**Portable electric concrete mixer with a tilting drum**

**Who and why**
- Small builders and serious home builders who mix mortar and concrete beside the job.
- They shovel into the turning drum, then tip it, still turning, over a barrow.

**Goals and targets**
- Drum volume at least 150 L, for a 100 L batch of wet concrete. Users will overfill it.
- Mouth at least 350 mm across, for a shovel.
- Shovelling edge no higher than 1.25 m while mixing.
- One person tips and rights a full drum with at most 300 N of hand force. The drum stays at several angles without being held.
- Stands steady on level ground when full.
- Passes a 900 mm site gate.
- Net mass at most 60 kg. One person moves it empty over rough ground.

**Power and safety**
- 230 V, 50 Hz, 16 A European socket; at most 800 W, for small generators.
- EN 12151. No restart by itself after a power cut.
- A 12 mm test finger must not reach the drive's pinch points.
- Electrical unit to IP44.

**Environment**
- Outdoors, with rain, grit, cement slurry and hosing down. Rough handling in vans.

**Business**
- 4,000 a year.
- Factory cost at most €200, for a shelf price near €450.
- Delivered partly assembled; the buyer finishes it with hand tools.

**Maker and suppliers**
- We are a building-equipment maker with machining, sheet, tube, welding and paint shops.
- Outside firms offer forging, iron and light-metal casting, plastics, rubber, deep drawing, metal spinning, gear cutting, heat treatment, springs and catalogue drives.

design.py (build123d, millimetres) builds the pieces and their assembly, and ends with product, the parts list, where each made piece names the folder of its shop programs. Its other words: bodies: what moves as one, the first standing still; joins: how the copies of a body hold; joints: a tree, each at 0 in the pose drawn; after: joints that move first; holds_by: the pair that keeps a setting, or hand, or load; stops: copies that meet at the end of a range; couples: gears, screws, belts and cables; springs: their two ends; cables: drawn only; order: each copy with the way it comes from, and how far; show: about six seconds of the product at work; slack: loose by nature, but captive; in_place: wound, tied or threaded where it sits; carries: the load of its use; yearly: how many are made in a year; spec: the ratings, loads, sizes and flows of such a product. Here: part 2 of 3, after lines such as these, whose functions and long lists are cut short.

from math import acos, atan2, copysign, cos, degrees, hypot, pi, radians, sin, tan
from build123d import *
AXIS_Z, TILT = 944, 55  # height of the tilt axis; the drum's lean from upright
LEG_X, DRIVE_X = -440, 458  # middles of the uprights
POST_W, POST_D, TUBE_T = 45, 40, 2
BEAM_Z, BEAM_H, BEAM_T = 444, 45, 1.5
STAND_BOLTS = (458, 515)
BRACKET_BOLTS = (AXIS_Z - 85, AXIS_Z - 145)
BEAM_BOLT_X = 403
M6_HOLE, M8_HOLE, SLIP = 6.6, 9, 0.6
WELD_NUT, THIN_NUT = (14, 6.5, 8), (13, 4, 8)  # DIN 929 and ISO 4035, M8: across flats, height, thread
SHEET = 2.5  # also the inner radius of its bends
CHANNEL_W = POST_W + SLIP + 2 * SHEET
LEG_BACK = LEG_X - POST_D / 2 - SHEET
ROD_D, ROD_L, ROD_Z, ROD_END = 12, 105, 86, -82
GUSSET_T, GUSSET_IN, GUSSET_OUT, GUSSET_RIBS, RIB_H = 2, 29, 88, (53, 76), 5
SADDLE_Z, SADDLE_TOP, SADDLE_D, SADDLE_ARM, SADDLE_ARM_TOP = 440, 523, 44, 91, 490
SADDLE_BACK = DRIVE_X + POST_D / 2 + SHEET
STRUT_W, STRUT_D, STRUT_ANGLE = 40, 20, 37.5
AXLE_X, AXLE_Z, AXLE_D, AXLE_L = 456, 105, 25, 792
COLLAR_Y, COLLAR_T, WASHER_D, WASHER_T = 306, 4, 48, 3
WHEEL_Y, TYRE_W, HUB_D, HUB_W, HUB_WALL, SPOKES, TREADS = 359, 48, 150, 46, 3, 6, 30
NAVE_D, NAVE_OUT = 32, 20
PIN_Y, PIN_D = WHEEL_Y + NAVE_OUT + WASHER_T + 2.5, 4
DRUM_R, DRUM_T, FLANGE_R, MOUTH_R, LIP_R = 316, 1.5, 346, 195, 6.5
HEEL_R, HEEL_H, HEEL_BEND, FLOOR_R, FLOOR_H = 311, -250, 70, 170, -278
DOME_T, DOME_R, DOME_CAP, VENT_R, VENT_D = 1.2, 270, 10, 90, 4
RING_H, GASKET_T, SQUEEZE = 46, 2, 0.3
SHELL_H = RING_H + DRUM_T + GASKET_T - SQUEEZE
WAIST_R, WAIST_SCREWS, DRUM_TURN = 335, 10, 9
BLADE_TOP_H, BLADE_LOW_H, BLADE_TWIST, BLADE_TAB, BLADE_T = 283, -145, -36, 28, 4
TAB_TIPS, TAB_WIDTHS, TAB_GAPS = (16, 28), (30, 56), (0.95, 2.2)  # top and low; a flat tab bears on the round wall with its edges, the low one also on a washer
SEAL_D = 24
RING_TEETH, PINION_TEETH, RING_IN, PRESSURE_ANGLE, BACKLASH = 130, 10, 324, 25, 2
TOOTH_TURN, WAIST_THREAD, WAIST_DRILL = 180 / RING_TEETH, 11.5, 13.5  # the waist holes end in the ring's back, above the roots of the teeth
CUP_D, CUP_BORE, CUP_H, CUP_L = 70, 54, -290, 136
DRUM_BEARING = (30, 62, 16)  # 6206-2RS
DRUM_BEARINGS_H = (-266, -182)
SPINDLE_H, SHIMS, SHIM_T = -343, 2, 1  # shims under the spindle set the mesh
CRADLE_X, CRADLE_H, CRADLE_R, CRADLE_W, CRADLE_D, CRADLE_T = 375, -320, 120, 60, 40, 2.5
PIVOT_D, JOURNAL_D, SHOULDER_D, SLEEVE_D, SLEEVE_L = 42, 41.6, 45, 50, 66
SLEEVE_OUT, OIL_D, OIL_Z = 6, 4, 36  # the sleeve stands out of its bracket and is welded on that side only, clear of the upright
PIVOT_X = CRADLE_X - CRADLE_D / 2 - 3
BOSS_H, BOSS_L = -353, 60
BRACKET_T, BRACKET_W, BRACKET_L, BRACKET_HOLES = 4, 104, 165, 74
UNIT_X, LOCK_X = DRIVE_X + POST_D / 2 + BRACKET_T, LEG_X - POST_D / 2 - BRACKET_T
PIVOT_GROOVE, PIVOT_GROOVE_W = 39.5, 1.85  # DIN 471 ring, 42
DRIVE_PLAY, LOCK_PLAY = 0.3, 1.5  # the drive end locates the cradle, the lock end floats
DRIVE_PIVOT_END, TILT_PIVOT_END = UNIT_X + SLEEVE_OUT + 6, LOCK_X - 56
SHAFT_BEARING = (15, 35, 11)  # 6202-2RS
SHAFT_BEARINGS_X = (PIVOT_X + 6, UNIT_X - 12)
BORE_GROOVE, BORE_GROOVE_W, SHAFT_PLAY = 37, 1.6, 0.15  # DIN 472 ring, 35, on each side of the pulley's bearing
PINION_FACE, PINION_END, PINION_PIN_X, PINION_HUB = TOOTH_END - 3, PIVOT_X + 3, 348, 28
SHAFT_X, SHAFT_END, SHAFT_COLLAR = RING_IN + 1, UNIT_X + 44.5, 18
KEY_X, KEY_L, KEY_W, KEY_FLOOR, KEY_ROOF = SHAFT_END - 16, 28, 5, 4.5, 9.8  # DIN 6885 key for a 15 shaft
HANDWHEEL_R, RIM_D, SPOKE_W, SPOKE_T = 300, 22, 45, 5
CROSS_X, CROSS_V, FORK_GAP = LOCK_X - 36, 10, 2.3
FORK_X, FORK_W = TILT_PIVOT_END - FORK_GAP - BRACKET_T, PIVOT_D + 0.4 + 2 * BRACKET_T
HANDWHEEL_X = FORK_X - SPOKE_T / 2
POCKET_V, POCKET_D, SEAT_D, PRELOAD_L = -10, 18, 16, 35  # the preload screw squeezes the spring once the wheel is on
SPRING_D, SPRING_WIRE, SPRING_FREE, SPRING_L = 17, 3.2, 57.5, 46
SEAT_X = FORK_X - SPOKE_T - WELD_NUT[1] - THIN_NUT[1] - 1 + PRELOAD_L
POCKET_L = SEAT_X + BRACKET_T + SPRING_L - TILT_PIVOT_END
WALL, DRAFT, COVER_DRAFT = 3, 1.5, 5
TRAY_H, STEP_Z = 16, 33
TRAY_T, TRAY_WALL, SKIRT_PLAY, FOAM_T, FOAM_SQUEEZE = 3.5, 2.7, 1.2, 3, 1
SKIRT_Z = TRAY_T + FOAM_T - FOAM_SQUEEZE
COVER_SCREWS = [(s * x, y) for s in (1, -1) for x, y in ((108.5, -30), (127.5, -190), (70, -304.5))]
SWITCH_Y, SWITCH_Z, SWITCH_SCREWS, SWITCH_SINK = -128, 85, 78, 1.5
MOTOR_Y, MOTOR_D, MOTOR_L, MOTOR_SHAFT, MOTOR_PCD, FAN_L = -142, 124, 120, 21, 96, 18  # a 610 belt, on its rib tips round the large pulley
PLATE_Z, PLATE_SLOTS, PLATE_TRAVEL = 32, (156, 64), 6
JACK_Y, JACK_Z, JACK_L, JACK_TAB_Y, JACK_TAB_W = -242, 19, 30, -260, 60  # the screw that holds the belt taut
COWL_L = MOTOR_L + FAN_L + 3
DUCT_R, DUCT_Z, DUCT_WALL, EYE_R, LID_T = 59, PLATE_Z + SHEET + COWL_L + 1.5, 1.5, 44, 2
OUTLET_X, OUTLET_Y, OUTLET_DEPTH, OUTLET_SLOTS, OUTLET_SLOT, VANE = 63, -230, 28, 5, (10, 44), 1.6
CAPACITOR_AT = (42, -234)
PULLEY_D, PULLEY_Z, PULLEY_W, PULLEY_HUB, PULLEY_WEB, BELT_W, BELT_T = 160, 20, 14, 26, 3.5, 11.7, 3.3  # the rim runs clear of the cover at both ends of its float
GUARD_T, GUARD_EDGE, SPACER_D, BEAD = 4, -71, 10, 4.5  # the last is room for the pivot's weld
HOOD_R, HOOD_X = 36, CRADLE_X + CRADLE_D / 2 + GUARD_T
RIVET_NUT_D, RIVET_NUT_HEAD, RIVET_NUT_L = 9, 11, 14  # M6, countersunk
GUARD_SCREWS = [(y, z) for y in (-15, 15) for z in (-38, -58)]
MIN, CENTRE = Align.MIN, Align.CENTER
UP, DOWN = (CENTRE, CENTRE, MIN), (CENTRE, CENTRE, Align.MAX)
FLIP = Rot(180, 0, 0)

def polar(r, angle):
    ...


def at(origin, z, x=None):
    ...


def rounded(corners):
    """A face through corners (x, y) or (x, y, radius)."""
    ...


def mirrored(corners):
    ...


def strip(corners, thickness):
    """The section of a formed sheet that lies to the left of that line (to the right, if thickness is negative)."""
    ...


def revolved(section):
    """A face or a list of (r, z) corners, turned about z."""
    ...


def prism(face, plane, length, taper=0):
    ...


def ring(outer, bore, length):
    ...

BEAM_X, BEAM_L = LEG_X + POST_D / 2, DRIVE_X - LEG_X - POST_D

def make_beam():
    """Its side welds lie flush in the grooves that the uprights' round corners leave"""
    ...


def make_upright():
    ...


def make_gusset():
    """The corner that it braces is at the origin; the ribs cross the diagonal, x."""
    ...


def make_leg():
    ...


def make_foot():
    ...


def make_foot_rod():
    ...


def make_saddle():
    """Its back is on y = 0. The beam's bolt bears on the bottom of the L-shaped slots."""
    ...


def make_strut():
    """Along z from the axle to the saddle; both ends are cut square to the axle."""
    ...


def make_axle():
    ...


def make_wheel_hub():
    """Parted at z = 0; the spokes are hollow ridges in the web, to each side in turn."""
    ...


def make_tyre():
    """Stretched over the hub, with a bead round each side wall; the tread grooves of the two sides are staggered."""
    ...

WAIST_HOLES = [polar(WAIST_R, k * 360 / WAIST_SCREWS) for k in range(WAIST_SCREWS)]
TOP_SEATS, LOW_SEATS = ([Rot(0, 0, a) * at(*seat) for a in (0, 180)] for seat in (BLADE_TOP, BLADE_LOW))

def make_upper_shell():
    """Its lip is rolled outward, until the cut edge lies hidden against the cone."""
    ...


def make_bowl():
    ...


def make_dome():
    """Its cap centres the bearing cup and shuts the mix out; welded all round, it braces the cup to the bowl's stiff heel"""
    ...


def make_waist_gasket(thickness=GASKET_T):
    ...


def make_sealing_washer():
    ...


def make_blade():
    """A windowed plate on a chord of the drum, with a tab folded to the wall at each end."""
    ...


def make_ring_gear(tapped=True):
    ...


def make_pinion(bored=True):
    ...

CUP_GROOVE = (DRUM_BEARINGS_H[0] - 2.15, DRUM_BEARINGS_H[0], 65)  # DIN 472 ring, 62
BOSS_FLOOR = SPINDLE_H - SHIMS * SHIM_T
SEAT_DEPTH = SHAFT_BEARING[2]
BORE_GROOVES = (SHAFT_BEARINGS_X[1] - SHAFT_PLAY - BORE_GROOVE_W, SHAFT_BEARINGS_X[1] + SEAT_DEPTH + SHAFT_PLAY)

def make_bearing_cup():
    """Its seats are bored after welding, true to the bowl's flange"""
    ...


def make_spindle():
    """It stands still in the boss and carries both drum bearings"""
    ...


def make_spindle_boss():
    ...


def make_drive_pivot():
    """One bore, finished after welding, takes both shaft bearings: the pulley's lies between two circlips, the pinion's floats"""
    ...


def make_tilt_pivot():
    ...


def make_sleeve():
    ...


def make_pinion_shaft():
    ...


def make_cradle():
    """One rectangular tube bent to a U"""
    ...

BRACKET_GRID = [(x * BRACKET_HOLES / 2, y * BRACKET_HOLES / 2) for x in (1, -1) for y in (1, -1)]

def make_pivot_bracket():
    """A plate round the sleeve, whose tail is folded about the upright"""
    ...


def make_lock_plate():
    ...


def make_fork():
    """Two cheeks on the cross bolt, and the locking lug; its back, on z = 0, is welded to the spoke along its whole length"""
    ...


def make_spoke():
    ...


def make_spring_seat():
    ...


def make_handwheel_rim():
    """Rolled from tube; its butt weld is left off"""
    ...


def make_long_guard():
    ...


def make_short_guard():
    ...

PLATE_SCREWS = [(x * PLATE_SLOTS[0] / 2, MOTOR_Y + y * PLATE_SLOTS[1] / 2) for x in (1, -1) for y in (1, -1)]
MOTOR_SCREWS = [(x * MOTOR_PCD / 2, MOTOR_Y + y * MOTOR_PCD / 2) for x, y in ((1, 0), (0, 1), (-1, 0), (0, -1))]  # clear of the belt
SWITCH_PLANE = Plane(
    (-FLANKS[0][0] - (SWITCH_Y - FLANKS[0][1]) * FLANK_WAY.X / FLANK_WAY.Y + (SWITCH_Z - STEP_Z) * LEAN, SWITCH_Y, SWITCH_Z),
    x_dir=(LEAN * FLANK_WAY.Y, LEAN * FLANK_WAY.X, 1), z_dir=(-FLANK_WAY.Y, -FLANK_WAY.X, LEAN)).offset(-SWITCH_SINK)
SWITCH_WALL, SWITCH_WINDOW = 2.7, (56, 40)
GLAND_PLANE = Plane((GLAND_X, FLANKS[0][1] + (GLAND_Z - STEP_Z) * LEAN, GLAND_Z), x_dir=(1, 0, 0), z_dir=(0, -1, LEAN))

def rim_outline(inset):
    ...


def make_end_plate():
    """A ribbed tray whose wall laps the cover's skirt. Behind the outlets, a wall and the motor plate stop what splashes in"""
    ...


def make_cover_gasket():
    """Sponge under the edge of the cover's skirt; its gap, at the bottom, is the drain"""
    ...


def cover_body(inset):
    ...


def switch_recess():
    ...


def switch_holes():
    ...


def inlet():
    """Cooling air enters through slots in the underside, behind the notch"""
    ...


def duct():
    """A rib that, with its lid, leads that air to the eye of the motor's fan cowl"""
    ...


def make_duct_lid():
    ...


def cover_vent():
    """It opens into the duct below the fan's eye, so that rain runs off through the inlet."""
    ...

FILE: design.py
def make_motor_cover(drilled=True):
    with BuildPart() as room:
        add(prism(rim_outline(2 * WALL), Plane.XY.offset(SKIRT_Z), STEP_Z - WALL - SKIRT_Z, DRAFT))
        fillet(room.faces().sort_by(Axis.Z)[-1].edges(), 3)
        add(cover_body(WALL))
        add(duct(), mode=Mode.SUBTRACT)
        with Locations(SWITCH_PLANE.offset(-SWITCH_WALL)):  # a thicker strip under the switch
            with Locations((STEP_Z - WALL - SWITCH_Z, 0)):
                Box(170, 92, WALL, align=(MIN, CENTRE, MIN), mode=Mode.SUBTRACT)
    with BuildPart() as cover:
        add(prism(rim_outline(WALL), Plane.XY.offset(SKIRT_Z), STEP_Z - SKIRT_Z, DRAFT))
        fillet(cover.faces().sort_by(Axis.Z)[-1].edges(), 6)
        add(cover_body(0))
        add(room.part, mode=Mode.SUBTRACT)
        with Locations(*[(x, y, SKIRT_Z) for x, y in COVER_SCREWS]):
            Cone(4.5, 4.75, STEP_Z - SKIRT_Z - WALL + 0.2, align=UP)
            Cone(1.75, 1.6, STEP_Z - SKIRT_Z - WALL, align=UP, mode=Mode.SUBTRACT)
        add([switch_recess(), switch_holes(), inlet(), cover_vent()], mode=Mode.SUBTRACT)
        if drilled:
            with Locations(GLAND_PLANE):
                Cylinder(8.25, 12, mode=Mode.SUBTRACT)
    return cover.part

def make_motor_plate():
    """It slides in its slots; the jack screw in its tab pushes on the end plate and keeps the belt taut"""
    edge = OUTLET_Y - OUTLET_SLOT[1] / 2
    with BuildPart() as plate:
        with BuildSketch():
            add(rounded(mirrored([(94, MOTOR_Y + 58, 8), (94, edge, 8)])))
            with Locations(*PLATE_SCREWS):
                SlotCenterToCenter(2 * PLATE_TRAVEL, 6, rotation=90, mode=Mode.SUBTRACT)
            with Locations(*MOTOR_SCREWS):
                Circle(M6_HOLE / 2, mode=Mode.SUBTRACT)
            with Locations((0, MOTOR_Y)):
                Circle(15, mode=Mode.SUBTRACT)
            with Locations(CAPACITOR_AT):
                Circle(M8_HOLE / 2, mode=Mode.SUBTRACT)
        extrude(amount=SHEET)
        with BuildSketch(Plane.YZ):
            add(strip([(edge, 0), (JACK_TAB_Y, 0, SHEET), (JACK_TAB_Y, JACK_Z - PLATE_Z - 12)], -SHEET))
        extrude(amount=JACK_TAB_W / 2, both=True)
        with Locations(at((0, JACK_TAB_Y, JACK_Z - PLATE_Z), (0, 1, 0))):
            Hole(M8_HOLE / 2)
    return plate.part


HUB_ENDS = (-PULLEY_W / 2, SHAFT_END + 0.5 - UNIT_X - PULLEY_Z)  # the screw clamps the hub against a spacer and the bearing


def make_pulley(stock=0):
    """Die cast, with a plain rim for the ribbed belt and a keyed bore; with stock it is the casting"""
    r, half, hub, web, (low, high) = PULLEY_D / 2, PULLEY_W / 2, PULLEY_HUB / 2, PULLEY_WEB / 2, HUB_ENDS
    rim = [(r + stock, -half), (r + 1.6 * stock, 0), (r + stock, half)] if stock else [(r, -half), (r, half)]
    bore = [(7.2, high), (6.4, 0), (6.9, low - stock)] if stock else [(SHAFT_BEARING[0] / 2, high), (SHAFT_BEARING[0] / 2, low)]
    with BuildPart() as pulley:
        add(revolved([*rim, (r - 2.8, half), (r - 3.3, web, 1.5), (hub + 0.3, web, 1.5), (hub - 0.3, high), *bore,
                      (hub, low - stock), (hub + 0.3, -web, 1.5), (r - 3.3, -web, 1.5), (r - 2.8, -half)]))
        with PolarLocations(0.6 * r, 6):
            for side in (Location(), FLIP):
                add(side * Solid.make_cone(16, 17, half), mode=Mode.SUBTRACT)
        if not stock:
            Box(KEY_ROOF, KEY_W, 3 * high, align=(MIN, CENTRE, CENTRE), mode=Mode.SUBTRACT)
    return pulley.part


# ---- Bought parts; the lip seal, the spring pin and the rings of the 6202 are plain rings

def hexagon(across, height, bore=0):
    with BuildPart() as part:
        with BuildSketch():
            RegularPolygon(across / 2, 6, major_radius=False)
            if bore:
                Circle(bore / 2, mode=Mode.SUBTRACT)
        extrude(amount=height)
    return part.part


HEX = {4: (7, 2.8, 3.2), 6: (10, 4, 5.2), 8: (13, 5.3, 6.8), 10: (16, 6.4, 8.4), 12: (18, 7.5, 10.8)}  # across flats, head, nut
PAN = {4: (8, 3.1), 4.2: (8, 3.5), 5.5: (10.4, 4.5), 6: (12, 4.6), 8: (16, 6)}  # head, its height


def make_bolt(d, length):
    with BuildPart() as bolt:
        add(hexagon(*HEX[d][:2]))
        Cylinder(d / 2, length, align=DOWN)
    return bolt.part


def make_screw(d, length):
    head, high = PAN[d]
    with BuildPart() as screw:
        Cylinder(head / 2, high, align=UP)
        fillet(screw.edges().sort_by(Axis.Z)[-1], high / 2)
        Cylinder(d / 2, length, align=DOWN)
        with Locations((0, 0, high)):
            for turn in (0, 90):
                Box(head / 2, d / 6, high, rotation=(0, 0, turn), mode=Mode.SUBTRACT)
    return screw.part


def make_nut(d, insert=0):
    with BuildPart() as nut:
        add(hexagon(HEX[d][0], HEX[d][2], d))
        if insert:
            add(ring(1.5 * d, d, HEX[d][2] + insert))
    return nut.part


def make_rivet_nut():
    """As set, with its collar bulged behind the cradle's wall."""
    r, head = RIVET_NUT_D / 2, RIVET_NUT_HEAD / 2
    return revolved([(3.5, 0), (head, 0), (r, r - head), (r, -CRADLE_T), (r + 1.2, -CRADLE_T), (r + 1.2, -CRADLE_T - 2), (r, -CRADLE_T - 2),
                     (r, -RIVET_NUT_L), (3, -RIVET_NUT_L), (3, -6), (3.5, -6)])


def make_key():
    with BuildPart() as key:
        with BuildSketch():
            SlotOverall(KEY_L, KEY_W)
        extrude(amount=KEY_W)
    return key.part


def make_vent_plug():
    r = VENT_D / 2 + 0.15
    return revolved([(0, -1.5), (4, -1.5), (4, 0), (r, 0), (r, 4), (1.5, 6), (0, 6)])


def make_circlip(outer, bore, thickness):
    """Without its eyes"""
    with BuildPart() as clip:
        add(ring(outer, bore, thickness))
        Box(outer, 5, 10, align=(MIN, CENTRE, CENTRE), mode=Mode.SUBTRACT)
    return clip.part


def make_race(seat, track):
    wide, r, play = DRUM_BEARING[2], track / 2, (track - 40) / 2
    return revolved([(seat / 2, 0), (r, 0), (r, 4 - play), (r + 4, 4 - play), (r + 4, wide - 4 + play), (r, wide - 4 + play), (r, wide), (seat / 2, wide)])


def make_split_pin():
    """Its eye bears on one side of the axle, its spread legs on the other; the half-round wire is drawn round"""
    r = AXLE_D / 2
    leg = [(15, -r - 7), (1.05, -r - 0.5, 1.5), (1.05, r + 0.5, 1.5), (4.5, r + 3.5, 2.5)]
    corners = leg + [(0, r + 9, 2.5)] + [(-x, *rest) for x, *rest in leg[::-1]]
    with BuildPart() as pin:
        with BuildLine(Plane.XZ) as wire:
            FilletPolyline(*[c[:2] for c in corners], radius=[c[2] for c in corners[1:-1]])
        with BuildSketch(wire.line ^ 0):
            Circle(1)
        sweep()
    return pin.part


def make_belt():
    """Its five ribs are left off"""
    with BuildPart() as belt:
        for grow, mode in ((BELT_T, Mode.ADD), (0, Mode.SUBTRACT)):
            big, small = PULLEY_D / 2 + grow, MOTOR_SHAFT / 2 + grow
            wrap = degrees(acos((big - small) / -MOTOR_Y))
            with BuildSketch():
                Circle(big)
                with Locations((0, MOTOR_Y)):
                    Circle(small)
                add(rounded(mirrored([tuple(polar(big, wrap - 90))[:2], tuple(polar(small, wrap - 90) + (0, MOTOR_Y))[:2]])))
            extrude(amount=BELT_W / 2, both=True, mode=mode)
    return belt.part


MOTOR_TERMINALS = [(-46 + 8 * k, -58, 70) for k in range(4)]


def make_motor():
    r = MOTOR_D / 2
    with BuildPart() as motor:
        add(revolved([(6.2, 0), (r, 0), (r, 16), (r - 12, 16), (r - 12, MOTOR_L - 15), (25, MOTOR_L), (6.2, MOTOR_L)]))
        with Locations((0, 0, 16)):
            with PolarLocations(r - 6.5, 20, 9):
                Box(13, 2, MOTOR_L - 32, align=UP)
        add(revolved(strip([(r - 0.3, MOTOR_L - 40), (r - 0.3, COWL_L - 1.2, 5), (0, COWL_L - 1.2)], -1.2)))
        with BuildSketch(Plane.XY.offset(COWL_L)):
            with GridLocations(12, 0, 7, 1):
                Rectangle(10, MOTOR_D)
            Circle(EYE_R - 2, mode=Mode.INTERSECT)
        extrude(amount=-1.2, mode=Mode.SUBTRACT)
        with Locations((-34, -48, 60)):
            Box(36, 30, 20, align=DOWN)
        with Locations(*MOTOR_TERMINALS):
            Box(4, 1, 10, align=DOWN)
        with PolarLocations(MOTOR_PCD / 2, 4):
            Cylinder(3, 14, align=UP, mode=Mode.SUBTRACT)
    return motor.part


def make_rotor():
    """The shaft, whose end is the small pulley, and the fan; its belt grooves are left off"""
    with BuildPart() as rotor:
        add(revolved([(0, -22), (MOTOR_SHAFT / 2, -22), (MOTOR_SHAFT / 2, -0.3), (6.15, -0.3), (6.15, MOTOR_L + 0.3), (12, MOTOR_L + 0.3),
                      (12, MOTOR_L + 3), (44, MOTOR_L + 3), (44, MOTOR_L + 5), (12, MOTOR_L + 5), (12, MOTOR_L + FAN_L), (0, MOTOR_L + FAN_L)]))
        with Locations((0, 0, MOTOR_L + 4)):
            with PolarLocations(36, 10):
                Box(30, 2, FAN_L - 4, align=UP)
    return rotor.part


CAPACITOR_TERMINALS = [(x, 0, 80) for x in (-6, 6)]


def make_capacitor():
    with BuildPart() as can:
        Cylinder(17.5, 72, align=UP)
        Cylinder(4, 12, align=DOWN)
        with Locations(*CAPACITOR_TERMINALS):
            Box(4, 1, 8, align=DOWN)
    return can.part


SWITCH_TERMINALS = [(x, y, -36) for x in (18, -18) for y in (-8, 8)]  # in, then out
SWITCH_PLATE, BUTTON_X, BUTTON_SIZE, BUTTON_STROKE = 8, 11.5, (20, 26), 3


def make_switch():
    with BuildPart() as switch:
        with BuildSketch():
            RectangleRounded(95, 58, 7)
        extrude(amount=SWITCH_PLATE)
        fillet(switch.faces().sort_by(Axis.Z)[-1].edges(), 2.5)
        Box(SWITCH_WINDOW[0] - 4, SWITCH_WINDOW[1] - 4, 28, align=DOWN)
        with Locations(*SWITCH_TERMINALS):
            Box(6, 1, 8, align=UP)
        with GridLocations(SWITCH_SCREWS, 0, 2, 1):
            with Locations((0, 0, SWITCH_PLATE)):
                CounterBoreHole(2.25, 4.5, 3)
    return switch.part


def make_switch_frame():
    with BuildPart() as frame:
        with BuildSketch():
            RectangleRounded(60, 50, 7)
        extrude(amount=6)
        fillet(frame.faces().sort_by(Axis.Z)[-1].edges(), 2)
        with BuildSketch():
            with GridLocations(2 * BUTTON_X, 0, 2, 1):
                RectangleRounded(BUTTON_SIZE[0] + 0.4, BUTTON_SIZE[1] + 0.4, 3)
        extrude(amount=6, mode=Mode.SUBTRACT)
    return frame.part


def make_button(height):
    with BuildPart() as button:
        with BuildSketch():
            RectangleRounded(*BUTTON_SIZE, 3)
        extrude(amount=height)
        fillet(button.faces().sort_by(Axis.Z)[-1].edges(), 1.5)
    return button.part


def make_gland():
    with BuildPart() as gland:
        add(revolved([(4, -8), (8, -8), (8, 0), (7.6, 0), (7.6, 7), (10, 7), (10, 21), (7.6, 25), (4, 25)]))
        add(hexagon(19, 3.5, 8))
        add(hexagon(19, 12, 8).moved(Pos(0, 0, 7)))
    return gland.part


def make_plug():
    """CEE 7/17, pins 4.8 at 19"""
    with BuildPart() as plug:
        add(revolved([(0, 0), (6, 0), (8, 22), (18, 38), (18, 56), (0, 56)]))
        with Locations((9.5, 0, 56), (-9.5, 0, 56)):
            Cylinder(2.4, 19, align=UP)
    return plug.part


# ---- Where things stand

X, Y, Z = Vector(1, 0, 0), Vector(0, 1, 0), Vector(0, 0, 1)
CRADLE = Pos(0, 0, AXIS_Z) * Rot(TILT, 0, 0)
DRUM = CRADLE * Rot(0, 0, DRUM_TURN)
SHAFT = CRADLE * Rot(-(DRUM_TURN + TOOTH_TURN) * RING_TEETH / PINION_TEETH, 0, 0)
RIGHT, LEFT = at((0, 0, 0), X, -Z), at((0, 0, 0), -X, Z)  # lay a piece's z along the tilt axis
UNIT, LOCK = at((UNIT_X, 0, AXIS_Z), X, Y), at((LOCK_X, 0, AXIS_Z), -X, -Y)
MOTOR = UNIT * Pos(0, MOTOR_Y, PLATE_Z + SHEET)
CAPACITOR = UNIT * Pos(*CAPACITOR_AT, PLATE_Z + SHEET)
SWITCH, GLAND = UNIT * Location(SWITCH_PLANE), UNIT * Location(GLAND_PLANE)
PLUG = at((DRIVE_X - 5, -58, 880), -Z)
SIDES = [Pos(AXLE_X, 0, AXLE_Z) * at((0, 0, 0), Y * s, X) for s in (-1, 1)]
WASHER_8 = 1.6
CONICAL = {6: (14, 6.4, 1.5), 8: (18, 8.4, 2), 12: (29, 13, 3)}  # DIN 6796 lock washers, pressed flat

# Cross bolts of the stand: x, z and the width that they clamp.
CROSS_BOLTS = [(LEG_X, z, CHANNEL_W) for z in STAND_BOLTS] + [(DRIVE_X, STAND_BOLTS[1], CHANNEL_W), (BEAM_BOLT_X, STAND_BOLTS[0], CHANNEL_W)]
CROSS_BOLTS += [(x, z, POST_W + SLIP + 2 * BRACKET_T) for x in (LEG_X, DRIVE_X) for z in BRACKET_BOLTS]
# Bolts through the pivot brackets: the frame, the place and the thickness in front of the bracket.
FACE_BOLTS = [(LOCK, p, BRACKET_T) for p in BRACKET_GRID[::3]] + [(UNIT, p, TRAY_T) for p in BRACKET_GRID]
SEAL_SEAT = DRUM_T + GASKET_T - SQUEEZE
JACK = UNIT * at((0, JACK_TAB_Y, JACK_Z), -Y)
HUB_X, SPACER_X = UNIT_X + PULLEY_Z + HUB_ENDS[1], SHAFT_BEARINGS_X[1] + SEAT_DEPTH
SPACER_L = UNIT_X + PULLEY_Z + HUB_ENDS[0] - SPACER_X
CHEEK = FORK_W / 2 + 0.1  # the cross bolt's washers leave the fork free to rock

if __name__ == "__main__":
    upright, gusset, strut, hub, tyre, blade = make_upright(), make_gusset(), make_strut(), make_wheel_hub(), make_tyre(), make_blade()
    bracket, sleeve, seal, split_pin = make_pivot_bracket(), make_sleeve(), make_sealing_washer(), make_split_pin()
    axle_washer, washer, large_washer = ring(WASHER_D, AXLE_D + 0.5, WASHER_T), ring(16, 8.4, WASHER_8), ring(18, 6.4, WASHER_8)
    waist_washer, small_lock, shim = ring(*CONICAL[8]), ring(*CONICAL[6]), ring(28, 20, SHIM_T)
    stand_bolt, post_bolt, short_bolt, lock_nut, small_nut = make_bolt(8, 65), make_bolt(8, 70), make_bolt(8, 20), make_nut(8, 2.4), make_nut(4, 1.8)
    waist_screw, blade_screw, motor_screw, switch_screw = make_screw(8, 16), make_screw(8, 20), make_screw(6, 12), make_screw(4, 16)
    guard_screw, guard_nut, cover_screw, plate_screw = make_bolt(6, 20), make_rivet_nut(), make_screw(4.2, 19), make_screw(5.5, 25)
    guard_spacer, cross_washer, bore_clip = ring(SPACER_D, 6.2, GUARD_T), ring(20, 10.5, 2), make_circlip(BORE_GROOVE, 30.5, 1.5)
    weld_nut, thin_nut = hexagon(*WELD_NUT), hexagon(*THIN_NUT)
    drum_inner, drum_outer = make_race(DRUM_BEARING[0], 40), make_race(DRUM_BEARING[1], 40.1)
    shaft_inner, shaft_outer = ring(21.4, SHAFT_BEARING[0], SEAT_DEPTH), ring(SHAFT_BEARING[1], 22, SEAT_DEPTH)
    collar, pivot_clip, blade_washer = ring(44, AXLE_D, COLLAR_T), make_circlip(49, PIVOT_GROOVE, 1.75), ring(SEAL_D, 8.4, 2)
    shaft_seats = [Pos(x, 0, 0) * RIGHT for x in SHAFT_BEARINGS_X]
    lean, corner = radians(STRUT_ANGLE), BEAM_Z + BEAM_H
    assembly = Compound(children=[
        Pos(BEAM_X, 0, BEAM_Z + BEAM_H / 2) * make_beam(),  # Beam-1
        *[Pos(x, 0, BEAM_Z) * upright for x in (LEG_X, DRIVE_X)],  # Upright
        *[at((x, GUSSET_T / 2, corner), -Y, (s, 0, 1)) * gusset for x, s in ((BEAM_X, 1), (BEAM_X + BEAM_L, -1))],  # Gusset
        Pos(LEG_BACK, 0, SHEET) * Rot(0, 0, 90) * make_leg(),  # Leg-1
        Pos(LEG_X - 3, 0, 0) * make_foot(),  # Foot-1
        at((LEG_BACK - ROD_D / 2, ROD_END, ROD_Z), Y) * make_foot_rod(),  # Foot rod-1
        Pos(SADDLE_BACK, 0, SADDLE_Z) * Rot(0, 0, -90) * make_saddle(),  # Saddle-1
        *[at((AXLE_X, s * COLLAR_Y, AXLE_Z), (0, -s * sin(lean), cos(lean)), X * -s) * strut for s in (-1, 1)],  # Strut
        SIDES[1] * make_axle(),  # Axle-1
        *[side * Pos(0, 0, COLLAR_Y) * collar for side in SIDES],  # Axle collar
        *[side * Pos(0, 0, WHEEL_Y) * hub for side in SIDES],  # Wheel hub
        *[side * Pos(0, 0, WHEEL_Y) * tyre for side in SIDES],  # Tyre
        *[side * Pos(0, 0, WHEEL_Y + NAVE_OUT + 0.3) * axle_washer for side in SIDES],  # Wheel washer
        *[side * at((0, 0, PIN_Y), X, Y) * split_pin for side in SIDES],  # Split pin
        *[at((x, -w / 2, z), -Y) * stand_bolt for x, z, w in CROSS_BOLTS[:4]],  # Stand bolt
        *[at((x, -w / 2, z), -Y) * post_bolt for x, z, w in CROSS_BOLTS[4:]],  # Post bolt
        *[at((x, w / 2, z), Y) * washer for x, z, w in CROSS_BOLTS],  # Stand washer
        *[at((x, w / 2 + WASHER_8, z), Y) * lock_nut for x, z, w in CROSS_BOLTS],  # Stand nut
        *[end * bracket for end in (LOCK, UNIT)],  # Pivot bracket
        *[end * Pos(0, 0, SLEEVE_OUT - SLEEVE_L) * sleeve for end in (LOCK, UNIT)],  # Sleeve
        *[end * Pos(0, 0, SLEEVE_OUT + play + 0.05) * pivot_clip for end, play in ((LOCK, LOCK_PLAY), (UNIT, DRIVE_PLAY))],  # Pivot clip
        *[end * Pos(*p, t + WASHER_8) * short_bolt for end, p, t in FACE_BOLTS],  # Bracket bolt
        *[end * Pos(*p, t) * washer for end, p, t in FACE_BOLTS],  # Bracket washer
        *[end * Pos(*p, -BRACKET_T) * FLIP * lock_nut for end, p, t in FACE_BOLTS],  # Bracket nut
        LOCK * make_lock_plate(),  # Lock plate-1
        CRADLE * make_cradle(),  # Cradle-1
        CRADLE * RIGHT * make_drive_pivot(),  # Drive pivot-1
        CRADLE * LEFT * make_tilt_pivot(),  # Tilt pivot-1
        CRADLE * make_spindle_boss(),  # Spindle boss-1
        CRADLE * make_spindle(),  # Spindle-1
        *[CRADLE * Pos(0, 0, BOSS_FLOOR + k * SHIM_T) * shim for k in range(SHIMS)],  # Mesh shim
        CRADLE * Pos(0, 0, BOSS_H) * FLIP * ring(*CONICAL[12]),  # Spindle washer-1
        CRADLE * Pos(0, 0, BOSS_H - CONICAL[12][2]) * FLIP * make_bolt(12, 35),  # Spindle bolt-1
        CRADLE * make_long_guard(),  # Long guard-1
        CRADLE * make_short_guard(),  # Short guard-1
        *[CRADLE * Pos(HOOD_X - GUARD_T, y, z) * RIGHT * guard_nut for y, z in GUARD_SCREWS],  # Guard nut
        *[CRADLE * Pos(HOOD_X - GUARD_T, y, z) * RIGHT * guard_spacer for y, z in GUARD_SCREWS],  # Guard spacer
        *[CRADLE * Pos(HOOD_X, y, z) * RIGHT * large_washer for y, z in GUARD_SCREWS],  # Guard washer
        *[CRADLE * Pos(HOOD_X + WASHER_8, y, z) * RIGHT * guard_screw for y, z in GUARD_SCREWS],  # Guard screw
        CRADLE * Pos(FORK_X, 0, 0) * LEFT * make_fork(),  # Fork-1
        CRADLE * Pos(HANDWHEEL_X, 0, 0) * LEFT * make_spoke(),  # Spoke-1
        CRADLE * Pos(HANDWHEEL_X, 0, 0) * LEFT * make_handwheel_rim(),  # Handwheel rim-1
        CRADLE * Pos(TILT_PIVOT_END + POCKET_L, POCKET_V, 0) * LEFT * ring(SPRING_D, SPRING_D - 2 * SPRING_WIRE, SPRING_L),  # Lock spring-1
        CRADLE * Pos(SEAT_X, POCKET_V, 0) * RIGHT * make_spring_seat(),  # Spring seat-1
        CRADLE * Pos(FORK_X - SPOKE_T, POCKET_V, 0) * LEFT * weld_nut,  # Preload nut-1
        CRADLE * Pos(FORK_X - SPOKE_T - WELD_NUT[1], POCKET_V, 0) * LEFT * thin_nut,  # Preload lock nut-1
        CRADLE * Pos(SEAT_X - PRELOAD_L, POCKET_V, 0) * LEFT * make_bolt(8, PRELOAD_L),  # Preload screw-1
        *[CRADLE * Pos(CROSS_X, CROSS_V, z) * cross_washer for z in (CHEEK, -CHEEK - 2, -CHEEK - 4)],  # Cross washer
        CRADLE * Pos(CROSS_X, CROSS_V, CHEEK + 2) * make_bolt(10, 80),  # Cross bolt-1
        CRADLE * Pos(CROSS_X, CROSS_V, -CHEEK - 4) * FLIP * make_nut(10, 3),  # Cross nut-1
        DRUM * make_upper_shell(),  # Upper shell-1
        DRUM * make_bowl(),  # Bowl-1
        DRUM * make_dome(),  # Dome-1
        DRUM * Pos(VENT_R, 0, FLOOR_H - DRUM_T) * make_vent_plug(),  # Vent plug-1
        DRUM * make_bearing_cup(),  # Bearing cup-1
        DRUM * Pos(0, 0, RING_H + DRUM_T - SQUEEZE / 2) * make_waist_gasket(),  # Waist gasket-1
        DRUM * make_ring_gear(),  # Ring gear-1
        *[DRUM * Pos(p.X, p.Y, SHELL_H + DRUM_T) * waist_washer for p in WAIST_HOLES],  # Waist washer
        *[DRUM * Pos(p.X, p.Y, SHELL_H + DRUM_T + CONICAL[8][2]) * waist_screw for p in WAIST_HOLES],  # Waist screw
        *[DRUM * Rot(0, 0, a) * blade for a in (0, 180)],  # Blade
        *[DRUM * seat * Pos(0, 0, -TAB_GAPS[1]) * blade_washer for seat in LOW_SEATS],  # Blade washer
        *[DRUM * seat * Pos(0, 0, DRUM_T - SQUEEZE) * seal for seat in TOP_SEATS + LOW_SEATS],  # Sealing washer
        *[DRUM * seat * Pos(0, 0, SEAL_SEAT) * blade_screw for seat in TOP_SEATS + LOW_SEATS],  # Blade screw
        *[DRUM * seat * Pos(0, 0, -gap - BLADE_T) * FLIP * lock_nut for seats, gap in zip((TOP_SEATS, LOW_SEATS), TAB_GAPS) for seat in seats],  # Blade nut
        *[CRADLE * Pos(0, 0, h) * drum_inner for h in DRUM_BEARINGS_H],  # Drum bearing inner
        *[DRUM * Pos(0, 0, h) * drum_outer for h in DRUM_BEARINGS_H],  # Drum bearing outer
        DRUM * Pos(0, 0, CUP_GROOVE[1] - 2.05) * make_circlip(CUP_GROOVE[2], 54, 2),  # Cup clip-1
        DRUM * Pos(0, 0, CUP_H + 2) * ring(DRUM_BEARING[1] + 0.3, DRUM_BEARING[0], 7),  # Lip seal-1
        SHAFT * RIGHT * make_pinion_shaft(),  # Pinion shaft-1
        SHAFT * make_pinion(),  # Pinion-1
        SHAFT * at((PINION_PIN_X, -PINION_HUB / 2, 0), Y) * ring(5, 3, PINION_HUB),  # Spring pin-1
        *[SHAFT * seat * shaft_inner for seat in shaft_seats],  # Shaft bearing inner
        *[CRADLE * seat * shaft_outer for seat in shaft_seats],  # Shaft bearing outer
        *[CRADLE * Pos(x + 0.05, 0, 0) * RIGHT * bore_clip for x in BORE_GROOVES],  # Shaft clip
        SHAFT * Pos(SPACER_X, 0, 0) * RIGHT * ring(20, 15.1, SPACER_L),  # Pulley spacer-1
        SHAFT * RIGHT * at((KEY_FLOOR, 0, KEY_X), X, Z) * make_key(),  # Key-1
        SHAFT * Pos(UNIT_X + PULLEY_Z, 0, 0) * RIGHT * make_pulley(),  # Pulley-1
        SHAFT * Pos(HUB_X, 0, 0) * RIGHT * large_washer,  # Pulley washer-1
        SHAFT * Pos(HUB_X + WASHER_8, 0, 0) * RIGHT * small_lock,  # Pulley lock washer-1
        SHAFT * Pos(HUB_X + WASHER_8 + CONICAL[6][2], 0, 0) * RIGHT * make_bolt(6, 16),  # Pulley screw-1
        UNIT * make_end_plate(),  # End plate-1
        UNIT * Pos(0, 0, TRAY_T) * make_cover_gasket(),  # Cover gasket-1
        UNIT * make_motor_cover(),  # Motor cover-1
        UNIT * Pos(0, 0, DUCT_Z) * make_duct_lid(),  # Duct lid-1
        *[UNIT * Pos(x, y, 0) * FLIP * cover_screw for x, y in COVER_SCREWS],  # Cover screw
        UNIT * Pos(0, 0, PLATE_Z) * make_motor_plate(),  # Motor plate-1
        JACK * FLIP * weld_nut,  # Jack nut-1
        JACK * Pos(0, 0, SHEET) * thin_nut,  # Jack lock nut-1
        JACK * Pos(0, 0, JACK_TAB_Y - JACK_Y + JACK_L) * make_bolt(8, JACK_L),  # Jack screw-1
        *[UNIT * Pos(x, y, PLATE_Z + SHEET) * large_washer for x, y in PLATE_SCREWS],  # Plate washer
        *[UNIT * Pos(x, y, PLATE_Z + SHEET + WASHER_8) * plate_screw for x, y in PLATE_SCREWS],  # Plate screw
        MOTOR * make_motor(),  # Motor-1
        MOTOR * make_rotor(),  # Rotor-1
        *[UNIT * Pos(x, y, PLATE_Z) * FLIP * small_lock for x, y in MOTOR_SCREWS],  # Motor washer
        *[UNIT * Pos(x, y, PLATE_Z - CONICAL[6][2]) * FLIP * motor_screw for x, y in MOTOR_SCREWS],  # Motor screw
        UNIT * Pos(0, 0, PULLEY_Z) * make_belt(),  # Belt-1
        CAPACITOR * make_capacitor(),  # Capacitor-1
        CAPACITOR * Pos(0, 0, -SHEET) * FLIP * lock_nut,  # Capacitor nut-1
        SWITCH * make_switch(),  # Switch-1
        SWITCH * Pos(0, 0, SWITCH_PLATE) * make_switch_frame(),  # Switch frame-1
        SWITCH * Pos(-BUTTON_X, 0, SWITCH_PLATE + BUTTON_STROKE) * make_button(11),  # Stop button-1
        SWITCH * Pos(BUTTON_X, 0, SWITCH_PLATE + BUTTON_STROKE) * make_button(8),  # Start button-1
        *[SWITCH * Pos(s * SWITCH_SCREWS / 2, 0, SWITCH_PLATE - 3) * switch_screw for s in (1, -1)],  # Switch screw
        *[SWITCH * Pos(s * SWITCH_SCREWS / 2, 0, -SWITCH_WALL) * FLIP * small_nut for s in (1, -1)],  # Switch nut
        GLAND * make_gland(),  # Gland-1
        GLAND * Pos(0, 0, -WALL) * FLIP * hexagon(22, 5, 16),  # Gland nut-1
        PLUG * make_plug(),  # Plug-1
    ])


def point(frame, *local):
    return tuple((frame * Pos(*local)).position)


def way(frame, *local):
    return tuple((frame * Pos(*local)).position - frame.position)


def copies(name, first, last=None):
    return [f"{name}-{k}" for k in (range(first, last + 1) if last else range(1, first + 1))]


def put(names, side, travel=60):
    return {"put": [names] if isinstance(names, str) else names, "from": tuple(side), "travel": travel}


def group(name, first, *steps):
    return {"group": name, "steps": [{"put": [first]}, *steps]}


def made(name, material, finish, **more):
    return name, {"folder": name.lower().replace(" ", "_"), "material": material, "finish": finish, **more}


def bought(name, article, finish="zinc steel", **more):
    return name, {"bought": article, "finish": finish, **more}


def lead(finish, *stations, d=2.5):
    return {"d": d, "finish": finish, "through": [["plug" if frame is PLUG else "frame", point(frame, *p), way(frame, *w)] for frame, p, w in stations]}


GREEN, BLACK, S235, DC01 = "#00b050 paint", "#1c1c1e plastic", "mild steel S235", "steel DC01"
MOTOR_NAME = "enclosed induction motor 230 V 650 W 2800 rpm IP44, double insulated, with fan, cowl and thermal protector"

SPEED = 2800 * 6  # of the motor, in degrees a second
SWITCH_NAME = "two-pole no-volt release switch 250 V 16 A IP54"
UPWARD, ACROSS = Vector(way(CRADLE, 0, 0, 1)), Vector(way(CRADLE, 0, 1, 0))  # along the drum, and square to it
SWITCH_OUT, GLAND_OUT = Vector(way(SWITCH, 0, 0, 1)), Vector(way(GLAND, 0, 0, 1))
SEAT_OUT = [Vector(way(DRUM * seat, 0, 0, 1)) for seat in TOP_SEATS + LOW_SEATS]
PIN_WAY, KEY_WAY = Vector(way(SHAFT, 0, 1, 0)), Vector(way(SHAFT * RIGHT, 1, 0, 0))
# The handwheel rocks until the fork's back meets the edge of the pivot's end.
ROCK_ARM = (CROSS_X - TILT_PIVOT_END, CROSS_V + JOURNAL_D / 2 - 1)
ROCK = round(degrees(atan2(ROCK_ARM[1], ROCK_ARM[0]) - acos((ROCK_ARM[0] + FORK_GAP) / hypot(*ROCK_ARM))), 1)
CORD_END = (GLAND, (0, 0, -22), (0, 0, -1))

product = {
    "name": "Concrete mixer",
    "yearly": 4000,
    "pieces": dict([
        *[made(n, S235, GREEN) for n in ("Beam", "Upright", "Leg", "Foot", "Foot rod", "Saddle", "Strut", "Axle", "Sleeve", "Lock plate", "Handwheel rim")],
        *[made(n, "structural steel S355", GREEN) for n in ("Cradle", "Drive pivot", "Tilt pivot", "Pivot bracket", "Spindle boss", "Bearing cup", "Blade", "Fork", "Spoke")],
        *[made(n, DC01, GREEN) for n in ("Gusset", "Upper shell", "Bowl", "Dome")],
        made("Ring gear", "cast iron", GREEN, threads=[{"male": False, "d": 8, "pitch": 1.25, "from": [p.X, p.Y, RING_H], "to": [p.X, p.Y, RING_H - WAIST_THREAD]} for p in WAIST_HOLES]),
        made("Pinion", "cast iron", "black paint"),
        made("Spindle", "alloy steel 42CrMo4", "zinc steel"),
        made("Pinion shaft", "steel C45", "zinc steel"),
        *[made(n, S235, "zinc steel") for n in ("Motor plate", "Spring seat")],
        made("Lock spring", "spring steel", "zinc steel"),
        *[made(n, "PP", BLACK) for n in ("Wheel hub", "Long guard", "Short guard")],
        *[made(n, "PP V0", BLACK) for n in ("Motor cover", "Duct lid")],
        made("End plate", "PA6-GF30 V0", BLACK),
        made("Pulley", "aluminium A380", "aluminium"),
        made("Tyre", "rubber NR", "#333335 rubber"),
        *[made(n, "rubber EPDM", "black rubber") for n in ("Waist gasket", "Sealing washer")],
        made("Cover gasket", "foam", "black rubber"),
        bought("Axle collar", "ISO7089 M24", GREEN, material=S235),
        bought("Wheel washer", "plain washer 25.5x48x3", material=S235),
        bought("Split pin", "split pin ISO 1234 4x40", material=S235, set=True),
        bought("Stand bolt", "ISO4017 M8x65"),
        bought("Post bolt", "ISO4017 M8x70"),
        bought("Bracket bolt", "ISO4017 M8x20"),
        bought("Cross bolt", "hexagon bolt with shank ISO 4014 M10x80", material="bolt steel 23MnB4", threads=[{"male": True, "d": 10, "pitch": 1.5, "from": [0, 0, -54], "to": [0, 0, -80]}]),
        bought("Cross washer", "ISO7089 M10"),
        bought("Preload screw", "ISO4017 M8x35"),
        bought("Jack screw", "ISO4017 M8x30"),
        *[bought(n, "weld nut DIN 929 M8", f, material="cold-heading steel C10C", threads=[{"male": False, "d": 8, "pitch": 1.25, "from": [0, 0, 0], "to": [0, 0, WELD_NUT[1]]}])
          for n, f in (("Preload nut", GREEN), ("Jack nut", "zinc steel"))],
        *[bought(n, "ISO4035 M8") for n in ("Preload lock nut", "Jack lock nut")],
        bought("Spindle bolt", "ISO4017 M12x35"),
        *[bought(n, "ISO7089 M8") for n in ("Stand washer", "Bracket washer")],
        *[bought(n, f"conical lock washer DIN 6796 for M{d}", material="spring steel") for n, d in (("Waist washer", 8), ("Spindle washer", 12), ("Motor washer", 6), ("Pulley lock washer", 6))],
        *[bought(n, "large washer ISO 7093 6.4x18x1.6", material=S235) for n in ("Pulley washer", "Plate washer", "Guard washer")],
        bought("Blade washer", "large washer ISO 7093 8.4x24x2", material=S235),
        bought("Guard spacer", "spacer bush 6.2x10x4", material=S235),
        bought("Pulley spacer", "spacer bush 15.1x20x14", material=S235),
        bought("Key", "parallel key DIN 6885 A 5x5x28", "steel", material="steel C45"),
        bought("Vent plug", "blanking plug 4 mm", "black rubber", material="rubber EPDM"),
        bought("Mesh shim", "shim washer DIN 988 20x28x1", "steel", material=S235),
        *[bought(n, "ISO7040 M8") for n in ("Stand nut", "Bracket nut", "Blade nut", "Capacitor nut")],
        bought("Cross nut", "ISO7040 M10"),
        bought("Guard nut", "blind rivet nut M6, countersunk", material=S235, set=True, threads=[{"male": False, "d": 6, "pitch": 1, "from": [0, 0, -6], "to": [0, 0, -RIVET_NUT_L]}]),
        bought("Switch nut", "ISO10511 M4"),
        bought("Waist screw", "ISO7045 M8x16"),
        bought("Blade screw", "ISO7045 M8x20"),
        bought("Motor screw", "ISO7045 M6x12"),
        bought("Pulley screw", "ISO4017 M6x16"),
        bought("Switch screw", "ISO7045 M4x16", "blackened steel"),
        bought("Guard screw", "ISO4017 M6x20"),
        bought("Cover screw", "TAPPING 4.2x19"),
        bought("Plate screw", "TAPPING 5.5x25"),
        bought("Pivot clip", "circlip DIN 471 42x1.75", material="spring steel", flexible=True),
        bought("Cup clip", "circlip DIN 472 62x2", material="spring steel", flexible=True),
        bought("Shaft clip", "circlip DIN 472 35x1.5", material="spring steel", flexible=True),
        bought("Spring pin", "spring pin ISO 8752 5x28", material="spring steel"),
        bought("Lip seal", "shaft seal 30x62x7", "black rubber", material="rubber NBR"),
        *[bought(n, "ball bearing 6206-2RS", "steel", material="bearing steel 100Cr6", grams=100) for n in ("Drum bearing inner", "Drum bearing outer")],
        *[bought(n, "BEARING 6202", "steel") for n in ("Shaft bearing inner", "Shaft bearing outer")],
        bought("Belt", "ribbed belt 5PJ610", "black rubber", material="rubber CR"),
        bought("Motor", MOTOR_NAME, "aluminium", grams=5300, threads=[{"male": False, "d": 6, "pitch": 1, "from": [x, y - MOTOR_Y, 0], "to": [x, y - MOTOR_Y, 14]} for x, y in MOTOR_SCREWS]),
        bought("Rotor", MOTOR_NAME, "steel", grams=430),
        bought("Capacitor", "motor run capacitor 12 uF 450 V, potted", "white plastic", material="PP", grams=80, threads=[{"male": True, "d": 8, "pitch": 1.25, "from": [0, 0, 0], "to": [0, 0, -12]}]),
        *[bought(n, SWITCH_NAME, f, material="PA6 V0") for n, f in (("Switch", BLACK), ("Switch frame", "#f0a818 plastic"), ("Stop button", "#d83a3a plastic"), ("Start button", "#10906a plastic"))],
        bought("Gland", "GLAND M16", BLACK),
        bought("Gland nut", "gland lock nut M16x1.5", BLACK, material="PA6", threads=[{"male": False, "d": 16, "pitch": 1.5, "from": [0, 0, 0], "to": [0, 0, 5]}]),
        bought("Plug", "mains plug CEE 7/17 250 V 16 A", BLACK, material="PVC", grams=45),
    ]),
    "bodies": {
        "frame": ["Beam-1"],
        "cradle": ["Cradle-1", "Drive pivot-1", "Tilt pivot-1", "Spindle boss-1", "Spindle-1", "Spindle washer-1", "Spindle bolt-1", "Long guard-1", "Short guard-1", "Cross bolt-1", "Cross nut-1",
                   "Lock spring-1", *copies("Mesh shim", SHIMS), *copies("Guard screw", 4), *copies("Guard washer", 4), *copies("Guard nut", 4), *copies("Guard spacer", 4),
                   *copies("Cross washer", 3), *copies("Pivot clip", 2), *copies("Shaft clip", 2), *copies("Drum bearing inner", 2), *copies("Shaft bearing outer", 2)],
        "handwheel": ["Fork-1", "Spoke-1", "Handwheel rim-1", "Preload nut-1", "Preload lock nut-1", "Preload screw-1", "Spring seat-1"],
        "drum": ["Bowl-1", "Upper shell-1", "Dome-1", "Vent plug-1", "Bearing cup-1", "Waist gasket-1", "Ring gear-1", "Cup clip-1", "Lip seal-1", *copies("Drum bearing outer", 2), *copies("Blade", 2),
                 *copies("Waist washer", WAIST_SCREWS), *copies("Waist screw", WAIST_SCREWS), *copies("Sealing washer", 4), *copies("Blade washer", 2), *copies("Blade screw", 4), *copies("Blade nut", 4)],
        "shaft": ["Pinion shaft-1", "Pinion-1", "Spring pin-1", "Key-1", "Pulley spacer-1", "Pulley-1", "Pulley washer-1", "Pulley lock washer-1", "Pulley screw-1", *copies("Shaft bearing inner", 2)],
        "rotor": ["Rotor-1"],
        "near wheel": ["Wheel hub-1", "Tyre-1"],
        "far wheel": ["Wheel hub-2", "Tyre-2"],
        "plug": ["Plug-1"],
        "start button": ["Start button-1"],
        "stop button": ["Stop button-1"],
    },
    "joins": [
        *[[a, b, "weld"] for k in (1, 2) for a, b in (  # MIG
            (f"Upright-{k}", "Beam-1"), (f"Gusset-{k}", "Beam-1"), (f"Gusset-{k}", f"Upright-{k}"), (f"Strut-{k}", "Saddle-1"), (f"Strut-{k}", "Axle-1"),
            (f"Axle collar-{k}", f"Strut-{k}"), (f"Sleeve-{k}", f"Pivot bracket-{k}"))],
        *[[f"{a}-1", f"{b}-1", "weld"] for a, b in (
            ("Foot", "Leg"), ("Foot rod", "Leg"), ("Drive pivot", "Cradle"), ("Tilt pivot", "Cradle"), ("Spindle boss", "Cradle"), ("Fork", "Spoke"), ("Spoke", "Handwheel rim"),
            ("Bearing cup", "Dome"), ("Dome", "Bowl"), ("Bearing cup", "Bowl"), ("Preload nut", "Spoke"), ("Jack nut", "Motor plate"))],
        *[[f"{a}-{k}", b, "press"] for k in (1, 2) for a, b in (  # the tyres are stretched on; of each bearing, the ring that turns is tight
            ("Tyre", f"Wheel hub-{k}"), ("Drum bearing outer", "Bearing cup-1"), ("Shaft bearing inner", "Pinion shaft-1"))],
        ["Duct lid-1", "Motor cover-1", "weld"],  # ultrasonic
        ["Lip seal-1", "Bearing cup-1", "press"], ["Vent plug-1", "Bowl-1", "press"], ["Spring pin-1", "Pinion-1", "press"], ["Spring pin-1", "Pinion shaft-1", "press"],
        *[[nut, "Cradle-1", "crimp"] for nut in copies("Guard nut", 4)],
        *[[pin, "Axle-1", "stake"] for pin in copies("Split pin", 2)],  # their legs are bent apart
        ["Pivot clip-1", "Tilt pivot-1", "snap"], ["Pivot clip-2", "Drive pivot-1", "snap"], ["Cup clip-1", "Bearing cup-1", "snap"],
        *[[clip, "Drive pivot-1", "snap"] for clip in copies("Shaft clip", 2)],
    ],
    "joints": [
        {"name": "tilt", "type": "hinge", "on": "frame", "moves": "cradle", "at": [0, 0, AXIS_Z], "axis": X, "after": {"unlock": ROCK}, "holds_by": ["Fork-1", "Lock plate-1"]},
        {"name": "unlock", "type": "hinge", "on": "cradle", "moves": "handwheel", "at": point(CRADLE, CROSS_X, CROSS_V, 0), "axis": UPWARD, "range": [0, ROCK]},
        {"name": "motor", "type": "hinge", "on": "frame", "moves": "rotor", "at": point(MOTOR, 0, 0, 0), "axis": X},
        {"name": "pinion", "type": "hinge", "on": "cradle", "moves": "shaft", "at": [PIVOT_X, 0, AXIS_Z], "axis": X},
        {"name": "drum", "type": "hinge", "on": "cradle", "moves": "drum", "at": point(CRADLE, 0, 0, FLOOR_H), "axis": UPWARD},
        *[{"name": n, "type": "hinge", "on": "frame", "moves": n, "at": [AXLE_X, s * WHEEL_Y, AXLE_Z], "axis": Y} for n, s in (("near wheel", -1), ("far wheel", 1))],
        {"name": "plug", "type": "ball", "on": "frame", "moves": "plug", "at": point(PLUG, 0, 0, 0), "axis": Z, "range": [-10, 10], "slack": True},
        *[{"name": n, "type": "slide", "on": "frame", "moves": f"{n} button", "at": point(SWITCH, s * BUTTON_X, 0, SWITCH_PLATE), "axis": -SWITCH_OUT, "range": [0, BUTTON_STROKE]} for n, s in (("start", 1), ("stop", -1))],
    ],
    "stops": [{"joint": "unlock", "at": 0, "between": ["Fork-1", "Lock plate-1"]}, {"joint": "unlock", "at": ROCK, "between": ["Fork-1", "Tilt pivot-1"]}],
    "couples": [
        {"follows": "pinion", "drive": "motor", "between": ["Pulley-1", "Rotor-1"], "belt": "Belt-1"},
        {"follows": "drum", "drive": "pinion", "ratio": -PINION_TEETH / RING_TEETH, "between": ["Ring gear-1", "Pinion-1"]},
    ],
    "springs": [{"copy": "Lock spring-1", "from": ["cradle", point(CRADLE, TILT_PIVOT_END + POCKET_L, POCKET_V, 0)], "to": ["handwheel", point(CRADLE, SEAT_X + BRACKET_T, POCKET_V, 0)]}],
    "cables": [
        lead("black rubber", (PLUG, (0, 0, 0), (0, 0, -1)), (UNIT, (0, 30, -30), (1, 0, 0)), (UNIT, (62, -60, -30), (0.3, -1, 0)), (UNIT, (106, -230, -14), (0, -1, 0)), (UNIT, (75, -324, 10), (-0.3, -0.3, 1)), (UNIT, (5, -305, 125), (-1, -0.3, 0.5)),
             (GLAND, (22, 0, 38), (-1, 0, 0.2)), (GLAND, (0, 0, 25), (0, 0, -1)), CORD_END, d=7),
        *[lead(f, CORD_END, (UNIT, (-88, -190 + 6 * k, 125), (0, 1, 0)), (SWITCH, SWITCH_TERMINALS[k], (-1, 0, 0))) for k, f in enumerate(("brown plastic", "blue plastic"))],
        *[lead(f, (SWITCH, SWITCH_TERMINALS[2 + k], (0, -1, 0)), (MOTOR, (-68, -45 - 5 * k, 78), (0.5, -1, 0)), (MOTOR, MOTOR_TERMINALS[k], (0, 0, -1))) for k, f in enumerate(("brown plastic", "blue plastic"))],
        *[lead("black plastic", (MOTOR, MOTOR_TERMINALS[3 - k], (0, 0, 1)), (MOTOR, (5, -75 - 5 * k, 95), (1, 0, 0)), (CAPACITOR, CAPACITOR_TERMINALS[k], (0, 0, -1))) for k in (0, 1)],
    ],
    "order": [
        {"put": ["Beam-1"]}, put("Upright-1", -X), put("Upright-2", X), put(copies("Gusset", 2), -Y),
        group("leg", "Leg-1", put("Foot-1", -Z), put("Foot rod-1", -X)),
        group("axle bracket", "Saddle-1", put("Strut-1", -Y), put("Strut-2", Y), put("Axle-1", -Y, 750), put("Axle collar-1", -Y, 100), put("Axle collar-2", Y, 100)),
        put("@leg", -X), put("@axle bracket", X, 100),
        put(copies("Stand bolt", 4), -Y, 80), put(copies("Stand washer", 4), Y), put(copies("Stand nut", 4), Y),
        *[step for k, out in ((1, -Y), (2, Y)) for step in (
            group(f"wheel {k}", f"Wheel hub-{k}", put(f"Tyre-{k}", out)), put(f"@wheel {k}", out, 100), put(f"Wheel washer-{k}", out), put(f"Split pin-{k}", X, 40))],
        *[group(f"pivot block {k}", f"Pivot bracket-{k}", put(f"Sleeve-{k}", out, 70)) for k, out in ((1, -X), (2, X))],
        group("cup", "Dome-1", put("Bearing cup-1", -UPWARD, 140)),
